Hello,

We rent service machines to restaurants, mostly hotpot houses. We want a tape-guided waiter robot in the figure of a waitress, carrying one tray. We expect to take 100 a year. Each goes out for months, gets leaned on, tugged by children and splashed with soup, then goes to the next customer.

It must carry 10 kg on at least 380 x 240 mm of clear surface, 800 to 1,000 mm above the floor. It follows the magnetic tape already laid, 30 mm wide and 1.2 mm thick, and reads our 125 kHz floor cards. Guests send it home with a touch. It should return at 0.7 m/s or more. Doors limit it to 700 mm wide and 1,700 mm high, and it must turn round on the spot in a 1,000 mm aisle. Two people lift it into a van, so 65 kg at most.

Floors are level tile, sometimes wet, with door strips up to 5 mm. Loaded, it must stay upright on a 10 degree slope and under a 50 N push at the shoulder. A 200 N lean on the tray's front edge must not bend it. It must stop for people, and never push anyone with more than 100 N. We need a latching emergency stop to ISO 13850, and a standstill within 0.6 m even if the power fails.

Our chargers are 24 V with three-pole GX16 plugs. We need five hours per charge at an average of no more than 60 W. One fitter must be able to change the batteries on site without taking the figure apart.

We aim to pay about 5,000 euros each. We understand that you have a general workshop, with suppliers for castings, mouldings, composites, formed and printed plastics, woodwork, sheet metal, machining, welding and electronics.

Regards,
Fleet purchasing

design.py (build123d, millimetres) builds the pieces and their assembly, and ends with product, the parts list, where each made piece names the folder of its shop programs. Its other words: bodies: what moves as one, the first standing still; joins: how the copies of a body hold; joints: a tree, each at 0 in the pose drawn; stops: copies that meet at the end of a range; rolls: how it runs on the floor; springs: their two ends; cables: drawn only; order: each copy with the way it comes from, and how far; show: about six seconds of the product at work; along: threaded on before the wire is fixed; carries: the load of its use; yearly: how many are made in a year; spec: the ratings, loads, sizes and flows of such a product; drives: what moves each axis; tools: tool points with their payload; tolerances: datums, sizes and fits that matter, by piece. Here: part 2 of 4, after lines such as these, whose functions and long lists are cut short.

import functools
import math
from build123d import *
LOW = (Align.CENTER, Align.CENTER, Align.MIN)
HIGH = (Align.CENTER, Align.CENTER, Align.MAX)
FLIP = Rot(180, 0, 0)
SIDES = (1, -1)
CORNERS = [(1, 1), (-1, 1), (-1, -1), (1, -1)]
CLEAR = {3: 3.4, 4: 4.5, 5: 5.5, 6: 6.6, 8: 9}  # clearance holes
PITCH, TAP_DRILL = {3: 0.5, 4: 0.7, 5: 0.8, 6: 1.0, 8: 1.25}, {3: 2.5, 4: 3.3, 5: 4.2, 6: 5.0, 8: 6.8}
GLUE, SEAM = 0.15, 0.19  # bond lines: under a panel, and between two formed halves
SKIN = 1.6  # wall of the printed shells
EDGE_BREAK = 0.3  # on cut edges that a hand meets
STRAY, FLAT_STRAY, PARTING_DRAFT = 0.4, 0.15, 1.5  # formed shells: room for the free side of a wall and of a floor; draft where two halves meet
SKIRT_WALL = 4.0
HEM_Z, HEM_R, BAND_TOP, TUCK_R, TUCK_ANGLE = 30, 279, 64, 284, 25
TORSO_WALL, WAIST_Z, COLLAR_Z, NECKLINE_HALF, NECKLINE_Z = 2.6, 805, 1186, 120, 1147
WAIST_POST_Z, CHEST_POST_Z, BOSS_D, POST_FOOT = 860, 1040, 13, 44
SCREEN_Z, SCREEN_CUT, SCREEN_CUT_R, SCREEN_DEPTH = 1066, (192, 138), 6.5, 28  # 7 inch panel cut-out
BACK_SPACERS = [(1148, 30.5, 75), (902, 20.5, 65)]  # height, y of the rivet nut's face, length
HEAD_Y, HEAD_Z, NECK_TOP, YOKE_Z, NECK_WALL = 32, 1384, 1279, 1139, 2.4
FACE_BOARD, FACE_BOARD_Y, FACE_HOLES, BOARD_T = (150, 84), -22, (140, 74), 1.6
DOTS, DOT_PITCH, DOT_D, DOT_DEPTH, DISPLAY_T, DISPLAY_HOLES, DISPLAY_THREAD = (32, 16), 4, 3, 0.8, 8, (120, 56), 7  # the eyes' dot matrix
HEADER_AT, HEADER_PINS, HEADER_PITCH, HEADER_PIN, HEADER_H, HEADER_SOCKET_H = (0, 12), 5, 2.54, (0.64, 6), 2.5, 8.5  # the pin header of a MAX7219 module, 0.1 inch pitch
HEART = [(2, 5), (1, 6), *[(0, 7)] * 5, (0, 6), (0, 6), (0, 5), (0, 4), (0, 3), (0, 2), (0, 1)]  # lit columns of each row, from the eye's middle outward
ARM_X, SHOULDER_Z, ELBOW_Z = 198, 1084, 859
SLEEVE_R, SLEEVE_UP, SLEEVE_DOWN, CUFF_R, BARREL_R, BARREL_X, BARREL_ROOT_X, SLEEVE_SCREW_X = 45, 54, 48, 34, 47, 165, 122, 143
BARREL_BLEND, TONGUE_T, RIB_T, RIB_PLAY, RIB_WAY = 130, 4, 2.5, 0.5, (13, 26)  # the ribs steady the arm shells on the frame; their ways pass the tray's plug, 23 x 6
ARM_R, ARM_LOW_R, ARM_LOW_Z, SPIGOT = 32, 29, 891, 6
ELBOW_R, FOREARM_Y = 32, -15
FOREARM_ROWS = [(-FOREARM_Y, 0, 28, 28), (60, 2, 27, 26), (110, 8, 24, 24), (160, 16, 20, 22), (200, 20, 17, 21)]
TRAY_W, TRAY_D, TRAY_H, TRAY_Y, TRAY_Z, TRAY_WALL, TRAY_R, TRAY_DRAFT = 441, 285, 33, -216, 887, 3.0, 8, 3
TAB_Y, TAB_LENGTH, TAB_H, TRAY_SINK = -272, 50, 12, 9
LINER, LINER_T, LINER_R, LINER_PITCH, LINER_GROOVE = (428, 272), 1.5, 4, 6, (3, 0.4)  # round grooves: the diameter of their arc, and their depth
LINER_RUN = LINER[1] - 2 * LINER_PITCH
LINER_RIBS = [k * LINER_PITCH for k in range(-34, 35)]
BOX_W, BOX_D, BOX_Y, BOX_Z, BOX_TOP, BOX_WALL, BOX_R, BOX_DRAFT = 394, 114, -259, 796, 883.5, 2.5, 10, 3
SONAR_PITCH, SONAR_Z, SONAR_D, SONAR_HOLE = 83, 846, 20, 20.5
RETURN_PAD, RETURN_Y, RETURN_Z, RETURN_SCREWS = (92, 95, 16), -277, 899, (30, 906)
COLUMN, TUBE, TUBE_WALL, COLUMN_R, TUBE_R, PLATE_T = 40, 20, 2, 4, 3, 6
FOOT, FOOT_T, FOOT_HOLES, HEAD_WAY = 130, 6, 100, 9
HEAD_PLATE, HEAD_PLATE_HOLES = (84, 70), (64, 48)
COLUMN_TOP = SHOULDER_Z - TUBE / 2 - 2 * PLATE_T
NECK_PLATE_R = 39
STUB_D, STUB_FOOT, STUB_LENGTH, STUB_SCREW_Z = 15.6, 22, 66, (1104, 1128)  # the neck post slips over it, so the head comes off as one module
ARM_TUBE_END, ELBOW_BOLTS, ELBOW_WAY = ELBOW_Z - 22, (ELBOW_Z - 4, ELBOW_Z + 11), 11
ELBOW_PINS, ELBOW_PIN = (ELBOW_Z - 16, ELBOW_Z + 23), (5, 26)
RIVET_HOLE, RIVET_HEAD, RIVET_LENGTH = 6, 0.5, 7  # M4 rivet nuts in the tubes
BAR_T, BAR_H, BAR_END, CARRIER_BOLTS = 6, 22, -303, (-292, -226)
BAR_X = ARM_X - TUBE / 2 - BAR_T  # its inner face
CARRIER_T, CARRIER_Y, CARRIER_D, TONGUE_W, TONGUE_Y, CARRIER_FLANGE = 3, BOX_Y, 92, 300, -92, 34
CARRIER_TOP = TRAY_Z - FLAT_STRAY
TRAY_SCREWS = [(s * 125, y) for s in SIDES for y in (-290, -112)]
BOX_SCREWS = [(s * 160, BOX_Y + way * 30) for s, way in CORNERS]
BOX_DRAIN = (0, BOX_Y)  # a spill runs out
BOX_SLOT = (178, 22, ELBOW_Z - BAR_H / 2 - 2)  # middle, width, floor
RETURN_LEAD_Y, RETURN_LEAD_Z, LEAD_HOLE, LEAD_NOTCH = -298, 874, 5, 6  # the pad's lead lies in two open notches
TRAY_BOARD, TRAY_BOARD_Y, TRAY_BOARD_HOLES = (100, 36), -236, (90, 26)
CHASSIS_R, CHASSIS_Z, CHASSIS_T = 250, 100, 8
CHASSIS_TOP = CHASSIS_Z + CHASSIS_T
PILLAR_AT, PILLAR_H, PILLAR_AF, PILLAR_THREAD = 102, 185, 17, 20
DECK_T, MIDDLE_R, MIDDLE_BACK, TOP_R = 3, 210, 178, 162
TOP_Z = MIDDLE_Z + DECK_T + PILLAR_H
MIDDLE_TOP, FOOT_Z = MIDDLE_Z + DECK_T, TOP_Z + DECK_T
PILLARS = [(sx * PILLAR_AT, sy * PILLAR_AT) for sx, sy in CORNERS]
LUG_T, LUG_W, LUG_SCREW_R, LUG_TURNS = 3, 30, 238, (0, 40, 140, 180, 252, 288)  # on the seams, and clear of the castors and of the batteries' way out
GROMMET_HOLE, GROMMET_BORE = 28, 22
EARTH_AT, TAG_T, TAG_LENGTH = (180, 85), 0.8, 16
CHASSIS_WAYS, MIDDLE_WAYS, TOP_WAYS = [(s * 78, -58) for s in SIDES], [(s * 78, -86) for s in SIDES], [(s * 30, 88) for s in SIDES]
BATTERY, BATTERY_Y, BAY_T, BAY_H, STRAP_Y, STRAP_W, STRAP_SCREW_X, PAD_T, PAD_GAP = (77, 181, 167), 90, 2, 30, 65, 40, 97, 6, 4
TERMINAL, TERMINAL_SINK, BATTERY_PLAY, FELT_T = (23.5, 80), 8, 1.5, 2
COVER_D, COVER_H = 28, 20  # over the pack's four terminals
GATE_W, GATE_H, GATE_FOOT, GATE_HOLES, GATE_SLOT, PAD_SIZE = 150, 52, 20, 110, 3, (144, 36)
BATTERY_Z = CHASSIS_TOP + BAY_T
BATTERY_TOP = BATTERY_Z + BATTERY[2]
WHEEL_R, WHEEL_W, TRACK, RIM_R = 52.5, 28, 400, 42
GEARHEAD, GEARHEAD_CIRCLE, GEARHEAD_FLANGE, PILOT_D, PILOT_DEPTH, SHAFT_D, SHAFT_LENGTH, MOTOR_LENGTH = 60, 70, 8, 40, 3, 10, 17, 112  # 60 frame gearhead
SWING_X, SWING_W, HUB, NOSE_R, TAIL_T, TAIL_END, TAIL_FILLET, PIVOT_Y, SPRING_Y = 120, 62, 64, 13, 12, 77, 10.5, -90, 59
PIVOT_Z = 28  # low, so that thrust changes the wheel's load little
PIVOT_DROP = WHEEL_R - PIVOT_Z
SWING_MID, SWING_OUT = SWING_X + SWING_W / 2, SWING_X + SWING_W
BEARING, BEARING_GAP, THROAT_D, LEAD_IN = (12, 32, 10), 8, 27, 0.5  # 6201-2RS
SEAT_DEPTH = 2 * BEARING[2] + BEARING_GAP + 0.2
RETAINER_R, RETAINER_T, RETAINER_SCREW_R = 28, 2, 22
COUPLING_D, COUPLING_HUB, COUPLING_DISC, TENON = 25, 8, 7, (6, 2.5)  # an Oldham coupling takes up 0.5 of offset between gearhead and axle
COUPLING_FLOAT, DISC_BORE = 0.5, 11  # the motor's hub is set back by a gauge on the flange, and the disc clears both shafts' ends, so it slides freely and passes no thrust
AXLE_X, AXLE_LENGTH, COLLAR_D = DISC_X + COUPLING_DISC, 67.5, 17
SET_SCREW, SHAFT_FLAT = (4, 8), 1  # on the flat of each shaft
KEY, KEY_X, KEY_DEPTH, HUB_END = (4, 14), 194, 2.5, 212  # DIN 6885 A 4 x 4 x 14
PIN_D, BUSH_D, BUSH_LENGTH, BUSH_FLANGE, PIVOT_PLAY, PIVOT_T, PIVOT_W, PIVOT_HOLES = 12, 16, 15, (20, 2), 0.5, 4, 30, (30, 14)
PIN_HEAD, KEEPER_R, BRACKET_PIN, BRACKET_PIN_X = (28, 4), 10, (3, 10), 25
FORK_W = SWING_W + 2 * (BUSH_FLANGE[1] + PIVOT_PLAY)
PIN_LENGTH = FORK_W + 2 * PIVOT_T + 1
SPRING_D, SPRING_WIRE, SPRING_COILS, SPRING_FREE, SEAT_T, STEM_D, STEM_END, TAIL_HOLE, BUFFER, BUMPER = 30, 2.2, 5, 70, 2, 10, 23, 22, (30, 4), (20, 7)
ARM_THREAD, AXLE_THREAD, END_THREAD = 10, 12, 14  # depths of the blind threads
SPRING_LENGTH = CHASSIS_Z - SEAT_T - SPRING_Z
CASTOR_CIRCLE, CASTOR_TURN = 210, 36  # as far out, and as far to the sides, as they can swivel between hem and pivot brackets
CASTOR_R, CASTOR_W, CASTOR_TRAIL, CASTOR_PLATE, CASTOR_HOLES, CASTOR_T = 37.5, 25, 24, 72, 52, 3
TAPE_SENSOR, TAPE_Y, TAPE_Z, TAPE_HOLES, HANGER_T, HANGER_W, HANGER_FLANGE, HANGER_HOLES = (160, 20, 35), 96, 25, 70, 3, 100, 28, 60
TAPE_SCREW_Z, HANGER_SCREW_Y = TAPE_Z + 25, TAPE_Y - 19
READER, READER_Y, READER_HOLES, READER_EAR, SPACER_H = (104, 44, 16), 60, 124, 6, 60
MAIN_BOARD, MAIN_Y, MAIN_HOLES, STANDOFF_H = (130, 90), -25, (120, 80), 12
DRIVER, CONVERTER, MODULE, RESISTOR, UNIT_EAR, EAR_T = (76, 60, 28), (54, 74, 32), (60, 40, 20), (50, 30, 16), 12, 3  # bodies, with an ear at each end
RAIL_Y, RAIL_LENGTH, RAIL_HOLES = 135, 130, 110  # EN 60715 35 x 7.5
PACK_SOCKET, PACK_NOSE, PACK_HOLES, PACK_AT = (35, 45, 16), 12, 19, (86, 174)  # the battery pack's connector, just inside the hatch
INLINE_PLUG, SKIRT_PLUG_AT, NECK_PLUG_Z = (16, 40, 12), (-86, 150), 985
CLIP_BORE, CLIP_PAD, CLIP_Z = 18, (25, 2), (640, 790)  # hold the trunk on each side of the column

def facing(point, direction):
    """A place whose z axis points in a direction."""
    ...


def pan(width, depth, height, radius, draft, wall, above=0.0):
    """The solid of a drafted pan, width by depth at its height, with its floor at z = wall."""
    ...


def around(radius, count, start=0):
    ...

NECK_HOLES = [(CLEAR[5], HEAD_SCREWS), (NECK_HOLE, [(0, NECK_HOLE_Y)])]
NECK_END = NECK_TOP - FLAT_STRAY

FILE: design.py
def forearm(side):
    with BuildPart() as shell:
        for wall, mode in ((0, Mode.ADD), (SKIN, Mode.SUBTRACT)):
            for ahead, shift, half_width, half_height in FOREARM_ROWS:
                with BuildSketch(Plane.XZ.offset(ahead)):
                    with Locations((-side * shift, 0)):
                        Ellipse(half_width - wall, half_height - wall + 0.1 * (half_width == half_height))
            loft(mode=mode)
        ahead, shift, half_width, half_height = FOREARM_ROWS[-1]
        with BuildSketch(Plane.XZ.offset(ahead)):  # end wall round the tray bar
            with Locations((-side * shift, 0)):
                Ellipse(half_width - SKIN / 2, half_height - SKIN / 2)
            with Locations((-side * (TUBE + BAR_T) / 2, 0)):
                Rectangle(BAR_T + 2 * RIB_PLAY, BAR_H + 2 * RIB_PLAY, mode=Mode.SUBTRACT)
            with Locations((-side * (TUBE / 2 + BAR_T + RIB_PLAY + SKIN + RIB_WAY[0] / 2), 0)):
                SlotOverall(*RIB_WAY[::-1], rotation=90, mode=Mode.SUBTRACT)
        extrude(amount=-RIB_T)
        with Locations((0, 0, ELBOW_R / 2)):  # room for the upper arm's spigot
            Cylinder(ARM_LOW_R - SKIN + 0.3, ELBOW_R, align=LOW, mode=Mode.SUBTRACT)
    return shell.part


def make_left_forearm():
    return forearm(1)


def make_right_forearm():
    return forearm(-1)


# ---------------------------------------------------------------- tray

def tray_pan(wall, above=TAB_H):
    return pan(TRAY_W, TRAY_D, TRAY_H, TRAY_R, TRAY_DRAFT, wall, above)


def tray_wall(y, z):
    """The place on the outside of the tray's right wall, with its z axis pointing outward."""
    return Pos(-TRAY_W / 2 + (TRAY_Z + TRAY_H - z) * math.tan(math.radians(TRAY_DRAFT)), y, z) * Rot(0, -90 - TRAY_DRAFT, 0)


TRAY_PLACE = Pos(0, TRAY_Y, TRAY_Z)
BOX_PLACE = Pos(0, BOX_Y, BOX_Z)
RETURN_HOLES = [tray_wall(RETURN_Y + s * RETURN_SCREWS[0], RETURN_SCREWS[1]) for s in SIDES]
SONARS = [Pos((k - 1.5) * SONAR_PITCH, BOX_Y - BOX_D / 2 + (BOX_TOP - SONAR_Z) * math.tan(math.radians(BOX_DRAFT)), SONAR_Z) * Rot(90 + BOX_DRAFT, 0, 0) for k in range(4)]


def make_tray():
    tab_y, half = TAB_Y - TRAY_Y, TAB_LENGTH / 2
    with BuildPart() as tray:
        add(tray_pan(0))
        add(tray_pan(TRAY_WALL), mode=Mode.SUBTRACT)
        with BuildSketch(Plane.YZ):  # the rim is trimmed down but for a tab on each side
            Polygon((-TRAY_D, TRAY_H), (tab_y - half - TAB_H, TRAY_H), (tab_y - half, TRAY_H + TAB_H), (tab_y - half, 2 * TRAY_H), (-TRAY_D, 2 * TRAY_H), align=None)
            Polygon((tab_y + half + TAB_H, TRAY_H), (TRAY_D, TRAY_H), (TRAY_D, 2 * TRAY_H), (tab_y + half, 2 * TRAY_H), (tab_y + half, TRAY_H + TAB_H), align=None)
        extrude(amount=TRAY_W, both=True, mode=Mode.SUBTRACT)
        with Locations([(x, y - TRAY_Y, TRAY_WALL) for x, y in TRAY_SCREWS]):
            CounterSinkHole(CLEAR[4] / 2, TRAY_SINK / 2, counter_sink_angle=90)
        with Locations([TRAY_PLACE.inverse() * hole for hole in RETURN_HOLES]):
            Cylinder(CLEAR[4] / 2, 4 * TRAY_WALL, mode=Mode.SUBTRACT)
    return tray.part


def make_liner():
    """Its grooves are round, so that they wipe clean and leave no square edge."""
    d, depth = LINER_GROOVE
    with BuildPart() as groove:
        with BuildSketch(Plane.YZ):
            SlotCenterToCenter(LINER_RUN, d)
            split(bisect_by=Plane.XZ)
        revolve(axis=Axis.Y)
    with BuildPart() as liner:
        with BuildSketch():
            RectangleRounded(*LINER, LINER_R)
        extrude(amount=LINER_T)
        chamfer(liner.faces().filter_by(Plane.XY).edges(), EDGE_BREAK)
        with Locations([(x, 0, LINER_T - depth + d / 2) for x in LINER_RIBS]):
            add(groove.part, mode=Mode.SUBTRACT)
    return liner.part


def box_pan(wall, above=0.0):
    return pan(BOX_W, BOX_D, BOX_TOP - BOX_Z, BOX_R, BOX_DRAFT, wall, above)


def make_sensor_box():
    with BuildPart() as box:
        add(box_pan(0))
        add(box_pan(BOX_WALL), mode=Mode.SUBTRACT)
        with Locations([BOX_PLACE.inverse() * place for place in SONARS]):
            Cylinder(SONAR_HOLE / 2, 4 * BOX_WALL, mode=Mode.SUBTRACT)
        with Locations([(s * BOX_SLOT[0], BOX_D / 2, BOX_SLOT[2] - BOX_Z) for s in SIDES]):  # the tray bars come in at the back
            Box(BOX_SLOT[1], 4 * BOX_WALL, BOX_D, align=LOW, mode=Mode.SUBTRACT)
        with Locations([(x, y - BOX_Y, 0) for x, y in [*BOX_SCREWS, BOX_DRAIN]]):
            Cylinder(CLEAR[4] / 2, 4 * BOX_WALL, mode=Mode.SUBTRACT)
        with Locations((-BOX_W / 2, RETURN_LEAD_Y - BOX_Y, RETURN_LEAD_Z - LEAD_NOTCH / 2 - BOX_Z)):  # the pad's lead
            Box(4 * BOX_WALL, LEAD_NOTCH, BOX_D, align=LOW, mode=Mode.SUBTRACT)
    return box.part


# ---------------------------------------------------------------- sheet and tube

def folded(corners, thickness, width, y=0.0):
    """A strip bent along y: the corners of its middle line in x and z, with an inner radius of one thickness."""
    points = [Vector(*corner) for corner in corners]
    lefts = [Vector(0, 0, 1).cross(b - a).normalized() for a, b in zip(points, points[1:])]
    shifts = [lefts[0], *(a + b for a, b in zip(lefts, lefts[1:])), lefts[-1]]
    sides = {s: [p + shift * (s * thickness / 2) for p, shift in zip(points, shifts)] for s in SIDES}
    with BuildSketch() as section:
        Polygon(*sides[-1], *sides[1][::-1], align=None)
        for k in range(1, len(points) - 1):
            inner = 1 if lefts[k - 1].cross(lefts[k]).Z > 0 else -1
            for s, radius in ((inner, thickness), (-inner, 2 * thickness)):
                fillet(section.vertices().sort_by_distance(sides[s][k])[0], radius)
    with BuildPart() as strip:
        extrude(Plane.XZ.offset(-y) * section.sketch, amount=width / 2, both=True)
    return strip.part


def square_tube(size, radius, length):
    with BuildPart() as tube:
        with BuildSketch():
            RectangleRounded(size, size, radius)
            RectangleRounded(size - 2 * TUBE_WALL, size - 2 * TUBE_WALL, radius - TUBE_WALL, mode=Mode.SUBTRACT)
        extrude(amount=length)
    return tube.part


def drilled_plate(outline, thickness, holes):
    """A flat piece on z = 0; holes: pairs of a diameter and its places."""
    with BuildPart() as plate:
        with BuildSketch():
            add(outline)
            for d, places in holes:
                with Locations(list(places)):
                    Circle(d / 2, mode=Mode.SUBTRACT)
        extrude(amount=thickness)
    return plate.part


def turned(*profile):
    """A round piece about z, from the (diameter, z) corners of its half section."""
    with BuildPart() as piece:
        with BuildSketch(Plane.XZ):
            Polygon(*[(d / 2, z) for d, z in profile], align=None)
        revolve(axis=Axis.Z)
    return piece.part


def ring(bore, outside, length):
    return turned((bore, 0), (outside, 0), (outside, length), (bore, length))


def tapped_hole(d, depth):
    """A blind thread down from z = 0, with the tap drill's run-out and point under it."""
    core, floor = TAP_DRILL[d], -depth - 4 * PITCH[d] + 0.3 * TAP_DRILL[d]
    return turned((0, 0), (d, 0), (d, -depth), (core, -depth), (core, floor), (0, -depth - 4 * PITCH[d]))


def grid(size, centre=(0, 0)):
    return [(centre[0] + sx * size[0] / 2, centre[1] + sy * size[1] / 2) for sx, sy in CORNERS]


def up(points, z):
    return [Pos(x, y, z) for x, y in points]


def down(points, z):
    return [Pos(x, y, z) * FLIP for x, y in points]


# ---------------------------------------------------------------- drive units

UNITS = [Pos(0, 0, WHEEL_R) * Rot(0, turn, 0) for turn in (90, 270)]  # z runs out along the axle, left unit first
GEARHEAD_HOLES = around(GEARHEAD_CIRCLE / 2, 4, 45)
RETAINER_HOLES = around(RETAINER_SCREW_R, 4)
BEARING_X = [SWING_OUT - 2 * BEARING[2] - BEARING_GAP, SWING_OUT - BEARING[2]]
SPRINGS = [(s * SWING_MID, SPRING_Y) for s in SIDES]
PIVOT_SCREWS = [p for s in SIDES for p in grid(PIVOT_HOLES, (s * SWING_MID, PIVOT_Y))]
BRACKET_PINS = [(s * SWING_MID + way * BRACKET_PIN_X, PIVOT_Y) for s in SIDES for way in SIDES]
PIVOT_CHEEK = FORK_W / 2 + PIVOT_T / 2
PIVOT_CORNERS = [(-PIVOT_CHEEK, PIVOT_Z - NOSE_R), (-PIVOT_CHEEK, CHASSIS_Z - PIVOT_T / 2), (PIVOT_CHEEK, CHASSIS_Z - PIVOT_T / 2), (PIVOT_CHEEK, PIVOT_Z - NOSE_R)]
TO_TOP = Rot(0, -90, 0)  # in a unit: toward the key and the set screws


def on_units(x, spots=((0, 0),), turn=Location()):
    return [unit * Pos(u, v, x) * turn for unit in UNITS for u, v in spots]


def on_pivots(x, turn=Location()):
    return [unit * Pos(s * PIVOT_DROP, PIVOT_Y, x) * turn for s, unit in zip(SIDES, UNITS)]


def swing_outline():
    half, tail, low, high = HUB / 2, TAIL_T / 2, PIVOT_DROP + NOSE_R, PIVOT_DROP - NOSE_R
    with BuildSketch() as outline:
        Polygon((low, PIVOT_Y - NOSE_R), (low, PIVOT_Y + NOSE_R), (half, -half), (half, half), (tail, half), (tail, TAIL_END), (-tail, TAIL_END), (-tail, half),
                (-half, half), (-half, -half), (high, PIVOT_Y + NOSE_R), (high, PIVOT_Y - NOSE_R), align=None)
        rows = outline.vertices().group_by(Axis.Y)
        for corners, radius in ((rows[0], NOSE_R - 3), (rows[1] + rows[2], 2 * NOSE_R), (rows[3], TAIL_FILLET), (rows[4], 3)):
            fillet([v for v in outline.vertices() if any((Vector(v) - Vector(c)).length < 0.01 for c in corners)], radius)
    return outline.sketch


def make_left_swing_arm():
    """Gearhead on z = 0, wheel beyond the top; its x points to the floor."""
    with BuildPart() as arm:
        extrude(swing_outline(), amount=SWING_W)
        Cylinder(THROAT_D / 2, SWING_W, align=LOW, mode=Mode.SUBTRACT)
        Cylinder(PILOT_D / 2, PILOT_DEPTH, align=LOW, mode=Mode.SUBTRACT)
        with Locations((0, 0, SWING_W)):
            Cylinder(BEARING[1] / 2, SEAT_DEPTH, align=HIGH, mode=Mode.SUBTRACT)
        with Locations((PIVOT_DROP, PIVOT_Y, 0)):
            Cylinder(BUSH_D / 2, SWING_W, align=LOW, mode=Mode.SUBTRACT)
        ends = arm.faces().filter_by(Plane.XY).sort_by(Axis.Z)
        chamfer(ends[0].edges() + ends[-1].edges(), LEAD_IN)
        with Locations(up(RETAINER_HOLES, SWING_W)):
            add(tapped_hole(4, ARM_THREAD), mode=Mode.SUBTRACT)
        with Locations(down(GEARHEAD_HOLES, 0)):
            add(tapped_hole(5, ARM_THREAD), mode=Mode.SUBTRACT)
        with Locations(Pos(0, SPRING_Y, SWING_W / 2) * TO_TOP):
            Cylinder(TAIL_HOLE / 2, 2 * TAIL_T, mode=Mode.SUBTRACT)
        chamfer(arm.edges(Select.LAST).filter_by(GeomType.CIRCLE), LEAD_IN)
    return arm.part


def make_right_swing_arm():
    with BuildPart() as arm:
        add(make_left_swing_arm())
        mirror(about=Plane.YZ, mode=Mode.REPLACE)
    return arm.part


AXLE_FIT = BEARING[0] + 0.01  # m5 in the bearings
AXLE_STEP, SPACER_BORE = BEARING_X[0] - AXLE_X, BEARING[0] + 0.2
SHAFT_FIT = SHAFT_D - 0.02  # slips into the coupling's hubs


def make_axle():
    with BuildPart() as axle:
        add(turned((0, 0), (SHAFT_FIT - 2 * LEAD_IN, 0), (SHAFT_FIT, LEAD_IN), (SHAFT_FIT, COUPLING_HUB), (COLLAR_D, COUPLING_HUB), (COLLAR_D, AXLE_STEP), (AXLE_FIT, AXLE_STEP),
                   (AXLE_FIT, AXLE_LENGTH - LEAD_IN), (AXLE_FIT - 2 * LEAD_IN, AXLE_LENGTH), (0, AXLE_LENGTH)))
        with Locations((0, 0, AXLE_LENGTH)):
            add(tapped_hole(5, AXLE_THREAD), mode=Mode.SUBTRACT)
        with Locations((-SHAFT_D / 2, 0, 0)):  # flat for the set screw
            Box(2 * SHAFT_FLAT, SHAFT_D, COUPLING_HUB - 1, align=LOW, mode=Mode.SUBTRACT)
        with Locations(Pos(KEY_DEPTH - BEARING[0] / 2, 0, KEY_X - AXLE_X) * TO_TOP):
            add(make_key(), mode=Mode.SUBTRACT)
    return axle.part


def coupling_hub(turn):
    """Its face toward the disc is z = 0; turn: of its tenon against its set screw."""
    with BuildPart() as hub:
        Box(COUPLING_D, TENON[0] - 0.02, TENON[1] - 0.2, rotation=(0, 0, turn), align=LOW)
        Cylinder(COUPLING_D / 2, COUPLING_HUB, align=LOW, mode=Mode.INTERSECT)
        Cylinder(COUPLING_D / 2, COUPLING_HUB, align=HIGH)
        Cylinder(SHAFT_D / 2, 3 * COUPLING_HUB, mode=Mode.SUBTRACT)
        with Locations(Pos(0, 0, -COUPLING_HUB / 2) * TO_TOP):
            Cylinder(SET_SCREW[0] / 2, COUPLING_D, align=LOW, mode=Mode.SUBTRACT)
    return hub.part


def make_coupling_disc():
    with BuildPart() as disc:
        Cylinder(COUPLING_D / 2, COUPLING_DISC, align=LOW)
        Cylinder(DISC_BORE / 2, COUPLING_DISC, align=LOW, mode=Mode.SUBTRACT)
        Box(2 * COUPLING_D, *TENON, align=LOW, mode=Mode.SUBTRACT)
        with Locations((0, 0, COUPLING_DISC)):
            Box(TENON[0], 2 * COUPLING_D, TENON[1], align=HIGH, mode=Mode.SUBTRACT)
    return disc.part


def make_key():
    with BuildPart() as key:
        with BuildSketch():
            SlotOverall(KEY[1], KEY[0])
        extrude(amount=KEY[0])
    return key.part


def make_bearing_spacer():
    return ring(SPACER_BORE, COLLAR_D, BEARING_GAP)


def make_bearing_inner():
    return ring(BEARING[0], 18.4, BEARING[2])


def make_bearing_outer():
    return ring(18.5, BEARING[1], BEARING[2])


def make_retainer():
    return drilled_plate(Circle(RETAINER_R), RETAINER_T, [(BEARING[1] - 5, [(0, 0)]), (CLEAR[4], RETAINER_HOLES)])


def make_gearmotor():
    """Flange face on z = 0; behind it the planetary head, the motor and the encoder's cap."""
    with BuildPart() as case:
        with BuildSketch():
            RectangleRounded(GEARHEAD, GEARHEAD, 5)
            with Locations(GEARHEAD_HOLES):
                Circle(CLEAR[5] / 2, mode=Mode.SUBTRACT)
        extrude(amount=-GEARHEAD_FLANGE)
        add(turned((0, -1), (58, -1), (58, -44), (54, -44), (54, -47), (57, -47), (57, -98), (44, -98), (44, 2 - MOTOR_LENGTH), (40, -MOTOR_LENGTH), (0, -MOTOR_LENGTH)))
        Cylinder(PILOT_D / 2 - 0.02, PILOT_DEPTH - 0.5, align=LOW)
        with Locations(Pos(0, -28, -85) * Rot(90, 0, 0)):  # lead outlet
            Cylinder(6, 8)
        with Locations((0, 0, PILOT_DEPTH)):
            Cylinder(SHAFT_D / 2 + 0.03, 25, align=HIGH, mode=Mode.SUBTRACT)
    return case.part


def make_gearmotor_shaft():
    with BuildPart() as shaft:
        add(turned((0, -20), (SHAFT_FIT, -20), (SHAFT_FIT, SHAFT_LENGTH - LEAD_IN), (SHAFT_D - 1, SHAFT_LENGTH), (0, SHAFT_LENGTH)))
        with Locations((-SHAFT_D / 2, 0, SHAFT_LENGTH)):  # flat for the set screw
            Box(2 * SHAFT_FLAT, SHAFT_D, 12, align=HIGH, mode=Mode.SUBTRACT)
    return shaft.part


def make_wheel_hub():
    """z = 0 is the face that clamps the bearings."""
    a, b, end, bore = TRACK / 2 - WHEEL_W / 2 - SWING_OUT, TRACK / 2 + WHEEL_W / 2 - SWING_OUT, HUB_END - SWING_OUT, BEARING[0] + 0.03
    rim, middle = 2 * RIM_R, (a + b) / 2
    with BuildPart() as hub:
        add(turned((bore, 0), (18, 0), (18, a), (30, a + 1), (30, middle - 4), (rim - 10, middle - 4), (rim - 8, a), (rim, a), (rim, b), (rim - 8, b),
                   (rim - 10, middle + 4), (30, middle + 4), (30, end), (bore, end)))
        with Locations((-BEARING[0] / 2, 0, 0)):
            Box(3.6, KEY[0] + 0.02, end, align=LOW, mode=Mode.SUBTRACT)
        with PolarLocations(26, 6):
            Cylinder(6, 2 * end, mode=Mode.SUBTRACT)
    return hub.part


def make_tyre():
    with BuildPart() as tyre:
        Cylinder(WHEEL_R, WHEEL_W)
        fillet(tyre.edges().filter_by(GeomType.CIRCLE), 4)
        Cylinder(RIM_R, WHEEL_W, mode=Mode.SUBTRACT)
    return tyre.part


BUSH_FIT = BUSH_D + 0.05  # pressed into the arm


def make_bush():
    """The flange's underside is z = 0."""
    d, t = BUSH_FLANGE
    return turned((PIN_D, t), (d, t), (d, 0), (BUSH_FIT, 0), (BUSH_FIT, LEAD_IN - BUSH_LENGTH), (BUSH_FIT - 2 * LEAD_IN, -BUSH_LENGTH), (PIN_D, -BUSH_LENGTH))


PIN_FIT = PIN_D - 0.08  # runs in the bushes, which close by 0.03 when pressed in


PIN_PROFILE = [(PIN_FIT - 4 * LEAD_IN, -PIN_LENGTH), (PIN_FIT, 2 * LEAD_IN - PIN_LENGTH), (PIN_FIT, 0), (PIN_HEAD[0], 0), PIN_HEAD]


def make_pivot_pin():
    """It passes both cheeks of the bracket; a screw through its head, whose underside is z = 0, keeps it in and from turning."""
    with BuildPart() as pin:
        add(turned((0, -PIN_LENGTH), *PIN_PROFILE, (0, PIN_HEAD[1])))
        with Locations((-KEEPER_R, 0, 0)):
            Cylinder(CLEAR[4] / 2, PIN_HEAD[1], align=LOW, mode=Mode.SUBTRACT)
    return pin.part


def make_pivot_bracket():
    """Its cheeks are reamed in line after bending, and two pins square it to the chassis."""
    with BuildPart() as bracket:
        add(folded(PIVOT_CORNERS, PIVOT_T, PIVOT_W))
        fillet(bracket.edges().filter_by(Axis.X).group_by(Axis.Z)[0], 10)
        with Locations(facing((0, 0, PIVOT_Z), (1, 0, 0))):
            Cylinder(PIN_D / 2, 2 * PIN_LENGTH, mode=Mode.SUBTRACT)
        with Locations(facing((0, 0, PIVOT_Z + KEEPER_R), (1, 0, 0))):
            Cylinder(4 / 2, PIN_LENGTH, align=LOW, mode=Mode.SUBTRACT)
        with Locations(up(grid(PIVOT_HOLES), CHASSIS_Z)):
            Cylinder(CLEAR[6] / 2, PIVOT_T, align=HIGH, mode=Mode.SUBTRACT)
        with Locations([(s * BRACKET_PIN_X, 0, CHASSIS_Z) for s in SIDES]):
            Cylinder(BRACKET_PIN[0] / 2, PIVOT_T, align=HIGH, mode=Mode.SUBTRACT)
    return bracket.part


SPIGOT_D, SEAT_D, GUIDE_LENGTH = SPRING_D - 2 * SPRING_WIRE - 1, SPRING_D + 1, CHASSIS_Z - STEM_END
GUIDE_PROFILE = [(STEM_D - 2 * LEAD_IN, 0), (STEM_D, LEAD_IN), (STEM_D, GUIDE_LENGTH - 12), (SPIGOT_D - 2, GUIDE_LENGTH - 10), (SPIGOT_D, GUIDE_LENGTH - 9),
                 (SPIGOT_D, GUIDE_LENGTH - SEAT_T), (SEAT_D, GUIDE_LENGTH - SEAT_T), (SEAT_D, GUIDE_LENGTH)]
SEAT_BORE, SEAT_FIT, SEAT_FOOT, SEAT_SPIGOT = STEM_D + 9, TAIL_HOLE - 0.2, 4, 4


def make_spring_guide():
    with BuildPart() as guide:
        add(turned((0, 0), *GUIDE_PROFILE, (0, GUIDE_LENGTH)))
        with Locations(Pos(0, 0, GUIDE_LENGTH), FLIP):
            add(tapped_hole(6, END_THREAD), mode=Mode.SUBTRACT)
    return guide.part


def make_spring_seat():
    top = SEAT_T + SEAT_SPIGOT
    return turned((SEAT_BORE, -SEAT_FOOT), (SEAT_FIT - 2 * LEAD_IN, -SEAT_FOOT), (SEAT_FIT, LEAD_IN - SEAT_FOOT), (SEAT_FIT, 0), (SEAT_D, 0), (SEAT_D, SEAT_T),
                  (SPIGOT_D, SEAT_T), (SPIGOT_D, top - 1), (SPIGOT_D - 2, top), (SEAT_BORE, top))


def make_spring():
    return ring(SPRING_D - 2 * SPRING_WIRE, SPRING_D, SPRING_LENGTH)


CASTORS = [(s * CASTOR_CIRCLE * math.sin(math.radians(CASTOR_TURN)), way * CASTOR_CIRCLE * math.cos(math.radians(CASTOR_TURN))) for way in (-1, 1) for s in SIDES]
CASTOR_SCREWS = [hole for castor in CASTORS for hole in grid((CASTOR_HOLES, CASTOR_HOLES), castor)]


def make_castor_plate():
    top = drilled_plate(RectangleRounded(CASTOR_PLATE, CASTOR_PLATE, 8), CASTOR_T, [(CLEAR[6], grid((CASTOR_HOLES, CASTOR_HOLES)))])
    with BuildPart() as plate:
        with Locations((0, 0, CHASSIS_Z - CASTOR_T)):
            add(top)
            Cylinder(22, 6, align=HIGH)
            Cylinder(5, 15, align=HIGH)
            with Locations((0, 0, -15)):
                Cylinder(8, 2, align=HIGH)
    return plate.part


def make_castor_fork():
    top, gap = CHASSIS_Z - CASTOR_T - 6, CASTOR_W + 2
    with BuildPart() as fork:
        with BuildSketch(Plane.YZ):
            Polygon((-14, top - 2), (CASTOR_TRAIL - 9, CASTOR_R - 9), (CASTOR_TRAIL + 9, CASTOR_R - 9), (CASTOR_TRAIL + 9, CASTOR_R + 12), (14, top - 2), align=None)
            fillet(vertices().group_by(Axis.Y)[0], 6)
        extrude(amount=gap / 2 + CASTOR_T, both=True)
        Box(gap, 4 * CASTOR_R, top, align=LOW, mode=Mode.SUBTRACT)
        with Locations((0, 0, top - 0.05)):
            Cylinder(22, 8.9, align=HIGH)
            Cylinder(5.05, 10, align=HIGH, mode=Mode.SUBTRACT)
        with Locations(facing((0, CASTOR_TRAIL, CASTOR_R), (1, 0, 0))):
            Cylinder(4, gap + 4 * CASTOR_T)
    return fork.part


def make_castor_wheel():
    with BuildPart() as wheel:
        Cylinder(CASTOR_R, CASTOR_W)
        fillet(wheel.edges().filter_by(GeomType.CIRCLE), 6)
        Cylinder(8, CASTOR_W + 1.6)
        Cylinder(4.05, 2 * CASTOR_W, mode=Mode.SUBTRACT)
    return wheel.part


# ---------------------------------------------------------------- chassis, decks and electrics

LUG_COUNT, LUG_SCREWS = len(LUG_TURNS), [around(LUG_SCREW_R, 1, turn)[0] for turn in LUG_TURNS]
LUG_R = HEM_R - SKIRT_WALL - 0.45 - LUG_T / 2  # its edges lie on the hem band; the adhesive fills the curve
LUG_CORNERS = [(LUG_R, HEM_Z + 3), (LUG_R, CHASSIS_TOP + LUG_T / 2), (LUG_SCREW_R - 12, CHASSIS_TOP + LUG_T / 2)]
STRAP_SCREWS = [(s * STRAP_SCREW_X, STRAP_Y) for s in SIDES]
HANGERS = [Rot(0, 0, turn) for turn in (-90, 90)]  # x runs from the axle to the sensor, front one first
HANGER_SCREWS = [(s * HANGER_HOLES / 2, way * HANGER_SCREW_Y) for way in (-1, 1) for s in SIDES]
HANGER_CORNERS = [(TAPE_Y - HANGER_T / 2, TAPE_SCREW_Z - 14), (TAPE_Y - HANGER_T / 2, CHASSIS_Z - HANGER_T / 2), (TAPE_Y - HANGER_FLANGE, CHASSIS_Z - HANGER_T / 2)]
READER_SCREWS = [(s * READER_HOLES / 2, READER_Y) for s in SIDES]
BAY_END, STRAP_X, STRAP_Z = (BATTERY[1] + BAY_T) / 2, BATTERY[0] + BATTERY_PLAY + BAY_T / 2, BATTERY_TOP + BATTERY_PLAY + BAY_T / 2
BAY_PLACE = Pos(0, BATTERY_Y, CHASSIS_TOP) * Rot(0, 0, 90)  # its x is the robot's y
BAY_CORNERS = [(-BAY_END, BAY_H), (-BAY_END, BAY_T / 2), (BATTERY[1] / 2, BAY_T / 2)]
GATE_X = BAY_END + PAD_GAP

GATE_CORNERS, GATE_SCREW_X = [(GATE_X, GATE_H), (GATE_X, BAY_T / 2), (GATE_X + GATE_FOOT, BAY_T / 2)], GATE_X + 12
GATE_SCREWS = [(s * GATE_HOLES / 2, BATTERY_Y + GATE_SCREW_X) for s in SIDES]
STRAP_CORNERS = [(s * x, z) for s in (-1, 1) for x, z in [(STRAP_SCREW_X + 10, BATTERY_Z + BAY_T / 2), (STRAP_X, BATTERY_Z + BAY_T / 2), (STRAP_X, STRAP_Z)][::-s]]
BATTERIES = [(s * BATTERY[0] / 2, BATTERY_Y) for s in SIDES]
POSTS = [(x + s * TERMINAL[0], y + TERMINAL[1]) for x, y in BATTERIES for s in SIDES]  # minus, the two that the fuse links, plus
POST_TOP = BATTERY_TOP - TERMINAL_SINK
DRIVERS = [Pos(s * 162, 0, MIDDLE_TOP) * Rot(0, 0, 90 * s) for s in SIDES]
CONVERTER_PLACE, RESISTOR_PLACE = Pos(0, -165, MIDDLE_TOP), Pos(0, 55, MIDDLE_TOP)
PACK_PLACE, SKIRT_PLUG_PLACE = Pos(*PACK_AT, MIDDLE_TOP), Pos(*SKIRT_PLUG_AT, MIDDLE_TOP)
PACK_SCREWS = [(s * PACK_HOLES / 2, -PACK_SOCKET[1] / 2) for s in SIDES]
VOICE_PLACE, RADIO_PLACE = (Pos(s * 112, 0, TOP_Z) * Rot(0, 0, -90 * s) * FLIP for s in SIDES)  # under the deck, in reach of the hatch
RAIL_SCREWS = [(s * RAIL_HOLES / 2, RAIL_Y) for s in SIDES]
MAIN_SCREWS = grid(MAIN_HOLES, (0, MAIN_Y))
FOOT_SCREWS = grid((FOOT_HOLES, FOOT_HOLES))
CLINCH_HOLE, LUG_HOLE, STANDOFF_HOLE = 5.4, 8.7, 4.2  # for M4 and M6 clinch nuts and M3 standoffs


def ear_holes(place, size):
    return [tuple((place * Pos(s * (size[0] + UNIT_EAR) / 2, 0)).position)[:2] for s in SIDES]


MIDDLE_UNIT_SCREWS = [*ear_holes(DRIVERS[0], DRIVER), *ear_holes(DRIVERS[1], DRIVER), *ear_holes(CONVERTER_PLACE, CONVERTER), *ear_holes(RESISTOR_PLACE, RESISTOR),
                      *((PACK_AT[0] + x, PACK_AT[1] + y) for x, y in PACK_SCREWS)]
TOP_UNIT_SCREWS = [*ear_holes(RADIO_PLACE, MODULE), *ear_holes(VOICE_PLACE, MODULE)]


def make_chassis():
    with BuildSketch() as outline:
        Circle(CHASSIS_R)
        with Locations(CASTORS):  # seats for the castors' plates
            RectangleRounded(CASTOR_PLATE, CASTOR_PLATE, 8)
        with Locations([(s * TRACK / 2, 0) for s in SIDES]):  # the wheels rise through the plate
            RectangleRounded(WHEEL_W + 10, 84, 5, mode=Mode.SUBTRACT)
    return drilled_plate(outline.sketch, CHASSIS_T, [(CLEAR[8], PILLARS), (CLEAR[6], SPRINGS), (CLEAR[6] + 1, LUG_SCREWS), (6, PIVOT_SCREWS + CASTOR_SCREWS + STRAP_SCREWS + GATE_SCREWS),
                                                     (5, [*HANGER_SCREWS, EARTH_AT]), (4, READER_SCREWS), (BRACKET_PIN[0], BRACKET_PINS), (GROMMET_HOLE, CHASSIS_WAYS)])


def make_middle_deck():
    with BuildSketch() as outline:
        Circle(MIDDLE_R)
        with Locations((0, MIDDLE_BACK)):  # a driver comes straight down to the battery gate
            Rectangle(2 * MIDDLE_R, MIDDLE_R, align=(Align.CENTER, Align.MIN), mode=Mode.SUBTRACT)
    return drilled_plate(outline.sketch, DECK_T, [(CLEAR[8], PILLARS), (CLINCH_HOLE, MIDDLE_UNIT_SCREWS + RAIL_SCREWS), (STANDOFF_HOLE, MAIN_SCREWS), (GROMMET_HOLE, MIDDLE_WAYS)])


def make_top_deck():
    return drilled_plate(Circle(TOP_R), DECK_T, [(CLEAR[8], PILLARS + FOOT_SCREWS), (CLINCH_HOLE, TOP_UNIT_SCREWS), (GROMMET_HOLE, TOP_WAYS)])


def make_pillar():
    with BuildPart() as pillar:
        with BuildSketch():
            RegularPolygon(PILLAR_AF / 2, 6, major_radius=False)
        extrude(amount=PILLAR_H)
        with Locations(Pos(0, 0, PILLAR_H), FLIP):
            add(tapped_hole(8, PILLAR_THREAD), mode=Mode.SUBTRACT)
    return pillar.part


def make_skirt_lug():
    with BuildPart() as lug:
        add(folded(LUG_CORNERS, LUG_T, LUG_W))
        with Locations((LUG_SCREW_R, 0, CHASSIS_TOP)):
            Cylinder(LUG_HOLE / 2, LUG_T, align=LOW, mode=Mode.SUBTRACT)
    return lug.part


def make_sensor_hanger():
    with BuildPart() as hanger:
        add(folded(HANGER_CORNERS, HANGER_T, HANGER_W))
        with Locations([(HANGER_SCREW_Y, s * HANGER_HOLES / 2, CHASSIS_Z) for s in SIDES]):
            Cylinder(CLEAR[5] / 2, HANGER_T, align=HIGH, mode=Mode.SUBTRACT)
        with BuildSketch(Plane.YZ.offset(TAPE_Y)):  # slots set the sensor's height over the tape
            with Locations([(s * TAPE_HOLES / 2, TAPE_SCREW_Z) for s in SIDES]):
                SlotCenterToCenter(10, CLEAR[4], rotation=90)
        extrude(amount=-HANGER_T, mode=Mode.SUBTRACT)
    return hanger.part


def make_tape_sensor():
    with BuildPart() as sensor:
        with Locations((TAPE_Y + TAPE_SENSOR[1] / 2, 0, TAPE_Z)):
            Box(TAPE_SENSOR[1], TAPE_SENSOR[0], TAPE_SENSOR[2], align=LOW)
        chamfer(sensor.edges().filter_by(Axis.Y), 1.5)
        with Locations([facing((TAPE_Y, s * TAPE_HOLES / 2, TAPE_SCREW_Z), (1, 0, 0)) for s in SIDES]):
            Cylinder(4 / 2, 10, align=LOW, mode=Mode.SUBTRACT)
    return sensor.part


def make_card_reader():
    """Its top is z = 0."""
    with BuildPart() as reader:
        with BuildSketch():
            RectangleRounded(*READER[:2], 5)
        extrude(amount=-READER[2])
        with BuildSketch():
            SlotCenterToCenter(READER_HOLES, 16)
            with GridLocations(READER_HOLES, 0, 2, 1):
                Circle(CLEAR[4] / 2, mode=Mode.SUBTRACT)
        extrude(amount=-READER_EAR)
    return reader.part


def make_battery_bay():
    with BuildPart() as bay:
        add(folded(BAY_CORNERS, BAY_T, 2 * STRAP_X - 2 * BAY_T))
        with BuildSketch():  # ears under the strap's feet
            with Locations((STRAP_Y - BATTERY_Y, 0)):
                RectangleRounded(STRAP_W, 2 * STRAP_SCREW_X + 20, 4)
                with GridLocations(0, 2 * STRAP_SCREW_X, 1, 2):
                    Circle(CLEAR[6] / 2, mode=Mode.SUBTRACT)
        extrude(amount=BAY_T)
    return bay.part


def make_battery_strap():
    """A hoop that the batteries slide under."""
    with BuildPart() as strap:
        add(folded(STRAP_CORNERS, BAY_T, STRAP_W))
        with Locations([(x, 0, BATTERY_Z) for x, _ in STRAP_SCREWS]):
            Cylinder(CLEAR[6] / 2, BAY_T, align=LOW, mode=Mode.SUBTRACT)
    return strap.part


def make_strap_felt():
    """Lines the hoop; the batteries squeeze it by a quarter."""
    x, z = STRAP_X - (BAY_T + FELT_T) / 2, STRAP_Z - (BAY_T + FELT_T) / 2
    return folded([(-x, BATTERY_Z + BAY_H), (-x, z), (x, z), (x, BATTERY_Z + BAY_H)], FELT_T, STRAP_W - 4)


def make_battery_gate():
    """Presses the batteries forward through the foam pad; its slots set the squeeze."""
    with BuildPart() as gate:
        add(folded(GATE_CORNERS, BAY_T, GATE_W))
        with BuildSketch():
            with Locations([(GATE_SCREW_X, s * GATE_HOLES / 2) for s in SIDES]):
                SlotCenterToCenter(GATE_SLOT, CLEAR[6])
        extrude(amount=BAY_T, mode=Mode.SUBTRACT)
    return gate.part


def make_battery_pad():
    with BuildPart() as pad:
        Box(PAD_T, *PAD_SIZE, align=(Align.MAX, Align.CENTER, Align.MAX))
    return pad.part


def make_battery():
    with BuildPart() as battery:
        Box(*BATTERY, align=LOW)
        fillet(battery.edges(), 3)
        with Locations([(s * TERMINAL[0], TERMINAL[1], BATTERY[2]) for s in SIDES]):  # sunk M5 terminals
            Box(32, 24, TERMINAL_SINK + 6, align=HIGH, mode=Mode.SUBTRACT)
            with Locations((0, 0, -TERMINAL_SINK)):
                Cylinder(6, 6, align=HIGH)
                Cylinder(5 / 2, 9, align=HIGH, mode=Mode.SUBTRACT)
    return battery.part


def make_pack_fuse():
    """A bolt-down strip fuse, ISO 8820-5 SF 30; it is the pack's series link."""
    pitch = BATTERY[0] - 2 * TERMINAL[0]
    strip = drilled_plate(RectangleRounded(pitch + 11, 12, 2), TAG_T, [(5.3, [(s * pitch / 2, 0) for s in SIDES])])
    with BuildPart() as fuse:
        add(strip)
        Box(16, 12, 8)
    return fuse.part


def make_terminal_cover():
    """Taped over the pack's terminals once they are wired; its origin is on the pack's upper back edge."""
    with BuildPart() as cover:
        with Locations((0, 0, SKIN)):
            Box(2 * (BATTERY[0] + SKIN + GLUE), COVER_D, COVER_H, align=(Align.CENTER, Align.MAX, Align.MAX))
            Box(2 * (BATTERY[0] + SKIN + GLUE), SKIN + GLUE, COVER_H, align=(Align.CENTER, Align.MIN, Align.MAX))
        fillet(cover.edges().group_by(Axis.Z)[-1], SKIN)
        with Locations((0, GLUE, 0)):
            Box(2 * (BATTERY[0] + GLUE), 2 * COVER_D, COVER_H, align=(Align.CENTER, Align.MAX, Align.MAX), mode=Mode.SUBTRACT)
        with Locations([(POSTS[k][0], 0, -2) for k in (0, 3)]):  # it drops over the two leads
            Box(6, 4 * SKIN, COVER_H, align=HIGH, mode=Mode.SUBTRACT)
    return cover.part


def pack_nose(grip=0.0):
    """The keyed nose of the pack's plug; grip: what the socket's contact springs press it by."""
    with BuildPart() as nose:
        with Locations((0, 0, PACK_SOCKET[2] / 2)):
            Box(PACK_SOCKET[0] - 5 + grip, PACK_NOSE, PACK_SOCKET[2] - 5 + grip, align=(Align.CENTER, Align.MAX, Align.CENTER))
        chamfer(nose.edges().filter_by(Axis.Y).group_by(Axis.X)[0], 3)
    return nose.part


def make_pack_socket():
    with BuildPart() as socket:
        Box(*PACK_SOCKET, align=(Align.CENTER, Align.MAX, Align.MIN))
        add(pack_nose(), mode=Mode.SUBTRACT)
        with Locations(up(PACK_SCREWS, PACK_SOCKET[2])):
            CounterBoreHole(CLEAR[4] / 2, 4.5, PACK_SOCKET[2] - EAR_T)
    return socket.part


def make_pack_plug():
    with BuildPart() as plug_:
        Box(PACK_SOCKET[0], PACK_SOCKET[1] - PACK_NOSE, PACK_SOCKET[2], align=(Align.CENTER, Align.MIN, Align.MIN))
        chamfer(plug_.edges().filter_by(Axis.Y), 1.5)
        add(pack_nose(0.06))
    return plug_.part


def make_inline_plug():
    """Both halves, mated, on their adhesive holder; the latch is on top."""
    width, length, height = INLINE_PLUG
    with BuildPart() as pair:
        Box(width + 6, length / 2, 2, align=LOW)
        with Locations((0, 0, 2)):
            Box(width, length / 2, height - 2, align=(Align.CENTER, Align.MAX, Align.MIN))
            Box(width - 3, length / 2, height - 3.5, align=(Align.CENTER, Align.MIN, Align.MIN))
            Box(4, length / 3, height, align=LOW)
    return pair.part


def make_trunk_clip():
    with BuildPart() as clip:
        Box(CLIP_PAD[0], *CLIP_PAD, align=LOW)
        with Locations(facing((0, 0, CLIP_PAD[1] + CLIP_BORE / 2 + 1), (0, 1, 0))):
            Cylinder(CLIP_BORE / 2 + 1.5, 10)
            Cylinder(CLIP_BORE / 2, 10, mode=Mode.SUBTRACT)
    return clip.part


def cased_unit(size, fins=0):
    """A bought box with an ear at each end and a terminal strip on its +y side."""
    base = drilled_plate(RectangleRounded(size[0] + 2 * UNIT_EAR, size[1], 3), EAR_T, [(CLEAR[4], ear_holes(Location(), size))])
    with BuildPart() as unit:
        add(base)
        Box(*size, align=LOW)
        with Locations((0, size[1] / 2, size[2])):
            Box(size[0] - 8, 20, 8, align=HIGH, mode=Mode.SUBTRACT)
        if fins:
            with Locations((0, -5, size[2])):
                with GridLocations((size[0] - 4) / fins, 0, fins, 1):
                    Box(3, size[1] - 10, 5, align=HIGH, mode=Mode.SUBTRACT)
    return unit.part


def make_motor_driver():
    return cased_unit(DRIVER, 10)


def make_converter():
    return cased_unit(CONVERTER, 7)


def make_module():
    return cased_unit(MODULE)


def make_braking_resistor():
    return cased_unit(RESISTOR, 8)


def make_rail():
    with BuildPart() as rail:
        with BuildSketch(Plane.YZ):
            Polygon((13.5, 0), (13.5, 6.5), (17.5, 6.5), (17.5, 7.5), (12.5, 7.5), (12.5, 1), (0, 1), (0, 0), align=None)
            mirror(about=Plane.YZ)
        extrude(amount=RAIL_LENGTH / 2, both=True)
        with GridLocations(RAIL_HOLES, 0, 2, 1):
            Cylinder(CLEAR[4] / 2, 4, mode=Mode.SUBTRACT)
    return rail.part


RAIL_SHOULDER = 46  # height of the terminals of what is clipped on the rail


def rail_unit(width, height):
    with BuildPart() as unit:
        with BuildSketch(Plane.YZ):
            Polygon((0, 7.5), (17.5, 7.5), (17.5, 3), (40, 3), (40, RAIL_SHOULDER), (22.5, RAIL_SHOULDER), (22.5, height), (0, height), align=None)
            mirror(about=Plane.YZ)
        extrude(amount=width / 2, both=True)
    return unit.part


def make_fuse_holder():
    return rail_unit(17.5, 62)


def make_breaker():
    with BuildPart() as breaker:
        add(rail_unit(17.5, 68))
        with Locations((0, 6, 68)):
            Box(10, 6, 9, align=LOW)
    return breaker.part


def make_relay():
    return rail_unit(27, 76)


def make_charging_diode():
    return rail_unit(17.5, 56)


def make_minus_block():
    return rail_unit(17.5, 50)


def grommet(sheet, hole=GROMMET_HOLE, bore=GROMMET_BORE, lip=2):
    return turned((bore, -lip), (hole + lip / 2, -lip), (hole + 1.5 * lip, 0), (hole, 0), (hole, sheet), (hole + 2 * lip, sheet), (hole + 1.5 * lip, sheet + lip), (bore, sheet + lip))


def make_ring_tag():
    with BuildPart() as tag:
        with BuildSketch():
            Circle(9 / 2)
            Rectangle(4, TAG_LENGTH, align=(Align.CENTER, Align.MIN))
            Circle(5.3 / 2, mode=Mode.SUBTRACT)
        extrude(amount=TAG_T)
        with Locations(facing((0, TAG_LENGTH, 2.3), (0, -1, 0))):
            Cylinder(2.2, 8, align=LOW)
    return tag.part


def make_main_board():
    return drilled_plate(RectangleRounded(*MAIN_BOARD, 3), BOARD_T, [(3.2, grid(MAIN_HOLES))])


def make_tray_board():
    return drilled_plate(RectangleRounded(*TRAY_BOARD, 3), BOARD_T, [(3.2, grid(TRAY_BOARD_HOLES))])


def make_face_board():
    """Feeds the eye display, which plugs into a socket on its underside."""
    return drilled_plate(RectangleRounded(*FACE_BOARD, 5), BOARD_T, [(3.2, grid(FACE_HOLES) + grid(DISPLAY_HOLES))])


EYES = [(s * DOTS[0] * DOT_PITCH / 4, 0) for s in SIDES]
HEART_DOTS = [(s * (column + 0.5) * DOT_PITCH, ((len(HEART) - 1) / 2 - row) * DOT_PITCH) for row, span in enumerate(HEART) for column in range(*span) for s in SIDES]


def hearts():
    with BuildSketch() as cells:
        with Locations([(u + x, v + y) for u, v in EYES for x, y in HEART_DOTS]):
            Rectangle(DOT_PITCH, DOT_PITCH)
    return cells.sketch


def make_eye_display():
    """Every dot is addressed, for hearts, rings or a wink. Only the lit dots are drawn"""
    with BuildPart() as display:
        Box(DOTS[0] * DOT_PITCH, DOTS[1] * DOT_PITCH, DISPLAY_T, align=LOW)
        extrude(Plane.XY.offset(DISPLAY_T) * hearts(), amount=-DOT_DEPTH, mode=Mode.SUBTRACT)
        add(make_eye_dots(), mode=Mode.SUBTRACT)
        with Locations(up(grid(DISPLAY_HOLES), 0)):
            Cylinder(3 / 2, DISPLAY_THREAD, align=LOW, mode=Mode.SUBTRACT)
        with Locations(HEADER_AT):
            Box(HEADER_PINS * HEADER_PITCH, HEADER_PITCH, HEADER_H, align=HIGH)
            with GridLocations(HEADER_PITCH, 0, HEADER_PINS, 1):
                Box(HEADER_PIN[0], HEADER_PIN[0], HEADER_H + HEADER_PIN[1], align=HIGH)
    return display.part


def make_display_socket():
    """It stands on z = 0; its solder tails are left off"""
    with BuildPart() as socket:
        Box(HEADER_PINS * HEADER_PITCH, HEADER_PITCH, HEADER_SOCKET_H, align=LOW)
        with Locations((0, 0, HEADER_SOCKET_H)), GridLocations(HEADER_PITCH, 0, HEADER_PINS, 1):
            Box(1, 1, HEADER_PIN[1] + 1, align=HIGH, mode=Mode.SUBTRACT)
    return socket.part


def make_eye_dots():
    floor = Plane.XY.offset(DISPLAY_T - DOT_DEPTH)
    with BuildPart() as dots:
        extrude(floor * hearts(), amount=DOT_DEPTH / 2)
        with Locations(floor):
            Box(2 * EYES[0][0], DOT_PITCH, DOT_DEPTH, align=HIGH)
            with Locations(EYES), Locations(HEART_DOTS):
                Cylinder(DOT_D / 2, DOT_DEPTH, align=LOW)
    return dots.part


# ---------------------------------------------------------------- column, shoulders and tray carrier

COLUMN_Z = FOOT_Z + FOOT_T
COLUMN_LENGTH = COLUMN_TOP - COLUMN_Z
ARM_TUBE_LENGTH = SHOULDER_Z - ARM_TUBE_END
STUB_Y, STUB_Z = 1.5 * TUBE - TUBE_WALL - STUB_D / 2, COLUMN_TOP + 2 * PLATE_T  # the screws draw the post's back wall onto the stub
POST_Z = STUB_Z + STUB_FOOT
NECK_PLATE_Z = NECK_END - NECK_WALL - PLATE_T
POST_LENGTH = NECK_PLATE_Z - POST_Z
CARRIER_X, CARRIER_LOW, CARRIER_HIGH = BAR_X - CARRIER_T / 2, BOX_Z + BOX_WALL + CARRIER_T / 2, CARRIER_TOP - CARRIER_T / 2
CARRIER_CORNERS = [(s * x, z) for s in (-1, 1) for x, z in [(BAR_X - CARRIER_FLANGE, CARRIER_LOW), (CARRIER_X, CARRIER_LOW), (CARRIER_X, CARRIER_HIGH)][::-s]]
CLAMP_T, CLAMP_W, CLAMP_HOLES, CLAMP_DRAW = 2, 30, 75, 1.5  # a spring bridge: its screws pull its middle home, and its long ends press each leg with 30 N; drawn before they do
CLAMP_X, CLAMP_DEPTH = SCREEN_CUT[0] / 2 + 3, SCREEN_DEPTH + CLAMP_DRAW
PAD_WALL = TORSO_WALL + FLAT_STRAY
CLAMP_CORNERS = [(-CLAMP_X, -PAD_WALL), (-CLAMP_X, -CLAMP_DEPTH - CLAMP_T / 2), (CLAMP_X, -CLAMP_DEPTH - CLAMP_T / 2), (CLAMP_X, -PAD_WALL)]


def make_column():
    with BuildPart() as column:
        add(square_tube(COLUMN, COLUMN_R, COLUMN_LENGTH))
        with Locations([facing((0, 0, z - COLUMN_Z), (0, 1, 0)) for z in (WAIST_POST_Z, CHEST_POST_Z)]):
            Cylinder(CLEAR[4] / 2, COLUMN, align=HIGH, mode=Mode.SUBTRACT)
            Cylinder(HEAD_WAY / 2, COLUMN, align=LOW, mode=Mode.SUBTRACT)  # the screw's head passes the back wall
        with Locations(facing((0, 0, BACK_SPACERS[1][0] - COLUMN_Z), (0, 1, 0))):
            Cylinder(RIVET_HOLE / 2, COLUMN, align=LOW, mode=Mode.SUBTRACT)
    return column.part


def make_column_foot():
    return drilled_plate(RectangleRounded(FOOT, FOOT, 12), FOOT_T, [(CLEAR[8], FOOT_SCREWS), (20, [(0, 0)])])


def make_column_head():
    return drilled_plate(RectangleRounded(*HEAD_PLATE, 8), PLATE_T, [(CLEAR[6], grid(HEAD_PLATE_HOLES)), (20, [(0, 0)])])


def make_shoulder_plate():
    return drilled_plate(RectangleRounded(*HEAD_PLATE, 8), PLATE_T, [(6, grid(HEAD_PLATE_HOLES))])


def make_shoulder_bar():
    with BuildPart() as bar:
        with Locations(Pos(-ARM_X - TUBE, 0, 0) * Rot(0, 90, 0)):
            add(square_tube(TUBE, TUBE_R, 2 * (ARM_X + TUBE)))
        for s in SIDES:
            split(bisect_by=Plane((s * ARM_X, 0, 0), z_dir=(-s, 0, 1)))
        with Locations([(s * SLEEVE_SCREW_X, 0, 0) for s in SIDES]):
            Cylinder(RIVET_HOLE / 2, TUBE, align=LOW, mode=Mode.SUBTRACT)
    return bar.part


def make_arm_tube():
    with BuildPart() as tube:
        add(square_tube(TUBE, TUBE_R, ARM_TUBE_LENGTH + TUBE))
        split(bisect_by=Plane((0, 0, ARM_TUBE_LENGTH), z_dir=(1, 0, -1)))
        with Locations([facing((0, 0, z - ARM_TUBE_END), (1, 0, 0)) for z in ELBOW_BOLTS]):
            Cylinder(CLEAR[6] / 2, TUBE, align=HIGH, mode=Mode.SUBTRACT)
            Cylinder(ELBOW_WAY / 2, TUBE, align=LOW, mode=Mode.SUBTRACT)  # the screw's head passes the outer wall
        with Locations([facing((0, 0, z - ARM_TUBE_END), (1, 0, 0)) for z in ELBOW_PINS]):
            Cylinder(ELBOW_PIN[0] / 2, 2 * TUBE, mode=Mode.SUBTRACT)
    return tube.part


def make_neck_post():
    with BuildPart() as post:
        add(square_tube(TUBE, TUBE_R, POST_LENGTH))
        with Locations(facing((0, 0, BACK_SPACERS[0][0] - POST_Z), (0, 1, 0))):
            Cylinder(RIVET_HOLE / 2, TUBE, align=LOW, mode=Mode.SUBTRACT)
        with Locations([facing((0, 0, z - POST_Z), (0, 1, 0)) for z in STUB_SCREW_Z]):
            Cylinder(CLEAR[5] / 2, TUBE, align=LOW, mode=Mode.SUBTRACT)
    return post.part


STUB_PROFILE = [(STUB_D - 4 * LEAD_IN, STUB_LENGTH), (STUB_D, STUB_LENGTH - 2 * LEAD_IN), (STUB_D, STUB_FOOT), (TUBE, STUB_FOOT), (TUBE, 0)]


def make_neck_stub():
    with BuildPart() as stub:
        add(turned((0, STUB_LENGTH), *STUB_PROFILE, (0, 0)))
        with Locations([facing((0, 0, z - STUB_Z), (0, 1, 0)) for z in STUB_SCREW_Z]):
            Cylinder(5 / 2, TUBE, mode=Mode.SUBTRACT)
    return stub.part


def hexagon_spacer(length, d=4, across=7, depth=10):
    """Male at z = 0, and female to a depth at the far end."""
    with BuildPart() as spacer:
        add(nut(d, across, length))
        with Locations((0, 0, length - depth)):
            Cylinder(d / 2, length - depth + 6, align=HIGH)
    return spacer.part


def make_neck_plate():
    return drilled_plate(Pos(0, HEAD_Y) * Circle(NECK_PLATE_R), PLATE_T, [*NECK_HOLES, (6, [(0, TUBE)])])


def make_tray_bar():
    """Its x is the robot's y, its y the height over the elbow."""
    low, high, half = ARM_TUBE_END - ELBOW_Z, ELBOW_PINS[1] - ELBOW_Z + 7, TUBE / 2
    with BuildSketch() as outline:
        Polygon((half, low), (half, high), (-half, high), (-half, BAR_H / 2), (BAR_END, BAR_H / 2), (BAR_END, -BAR_H / 2), (-half, -BAR_H / 2), (-half, low), align=None)
        fillet(outline.vertices(), 4)
    return drilled_plate(outline.sketch, BAR_T, [(6, [(0, z - ELBOW_Z) for z in ELBOW_BOLTS] + [(y, 0) for y in CARRIER_BOLTS]),
                                                 (ELBOW_PIN[0], [(0, z - ELBOW_Z) for z in ELBOW_PINS])])


TRAY_BOARD_SCREWS = grid(TRAY_BOARD_HOLES, (0, TRAY_BOARD_Y))
TRAY_BOARD_PLACE = Pos(0, TRAY_BOARD_Y, CARRIER_TOP - STANDOFF_H) * FLIP


def make_tray_carrier():
    with BuildPart() as carrier:
        add(folded(CARRIER_CORNERS, CARRIER_T, CARRIER_D, CARRIER_Y))
        with BuildSketch(Plane.XY.offset(CARRIER_TOP)):  # tongue under the back of the tray
            root, half = CARRIER_Y + CARRIER_D / 2, TONGUE_W / 2
            Polygon((half + TUBE, CARRIER_Y), (half + TUBE, root), (half, root), (half, TONGUE_Y), (0, TONGUE_Y), (0, CARRIER_Y), align=None)
            fillet([v for v in vertices() if abs(v.X - half) < 0.01], 15)
            mirror(about=Plane.YZ)
        extrude(amount=-CARRIER_T)
        with Locations(up(TRAY_SCREWS, CARRIER_HIGH) + up(BOX_SCREWS, CARRIER_LOW)):
            Cylinder(CLINCH_HOLE / 2, CARRIER_T, mode=Mode.SUBTRACT)
        with Locations([facing((0, y, ELBOW_Z), (1, 0, 0)) for y in CARRIER_BOLTS]):
            Cylinder(CLEAR[6] / 2, 2 * ARM_X, mode=Mode.SUBTRACT)
        with Locations(up(TRAY_BOARD_SCREWS, CARRIER_HIGH)):
            Cylinder(STANDOFF_HOLE / 2, CARRIER_T, mode=Mode.SUBTRACT)
        with BuildSketch(Plane.YZ):  # open to the front, for the pad's lead in a split grommet
            with Locations((RETURN_LEAD_Y - TUBE / 2, RETURN_LEAD_Z)):
                SlotCenterToCenter(TUBE, LEAD_HOLE)
        extrude(amount=-ARM_X, mode=Mode.SUBTRACT)
    return carrier.part


FACE_BRACKET_PLACE = Rot(0, 0, 90)  # its x is the robot's y
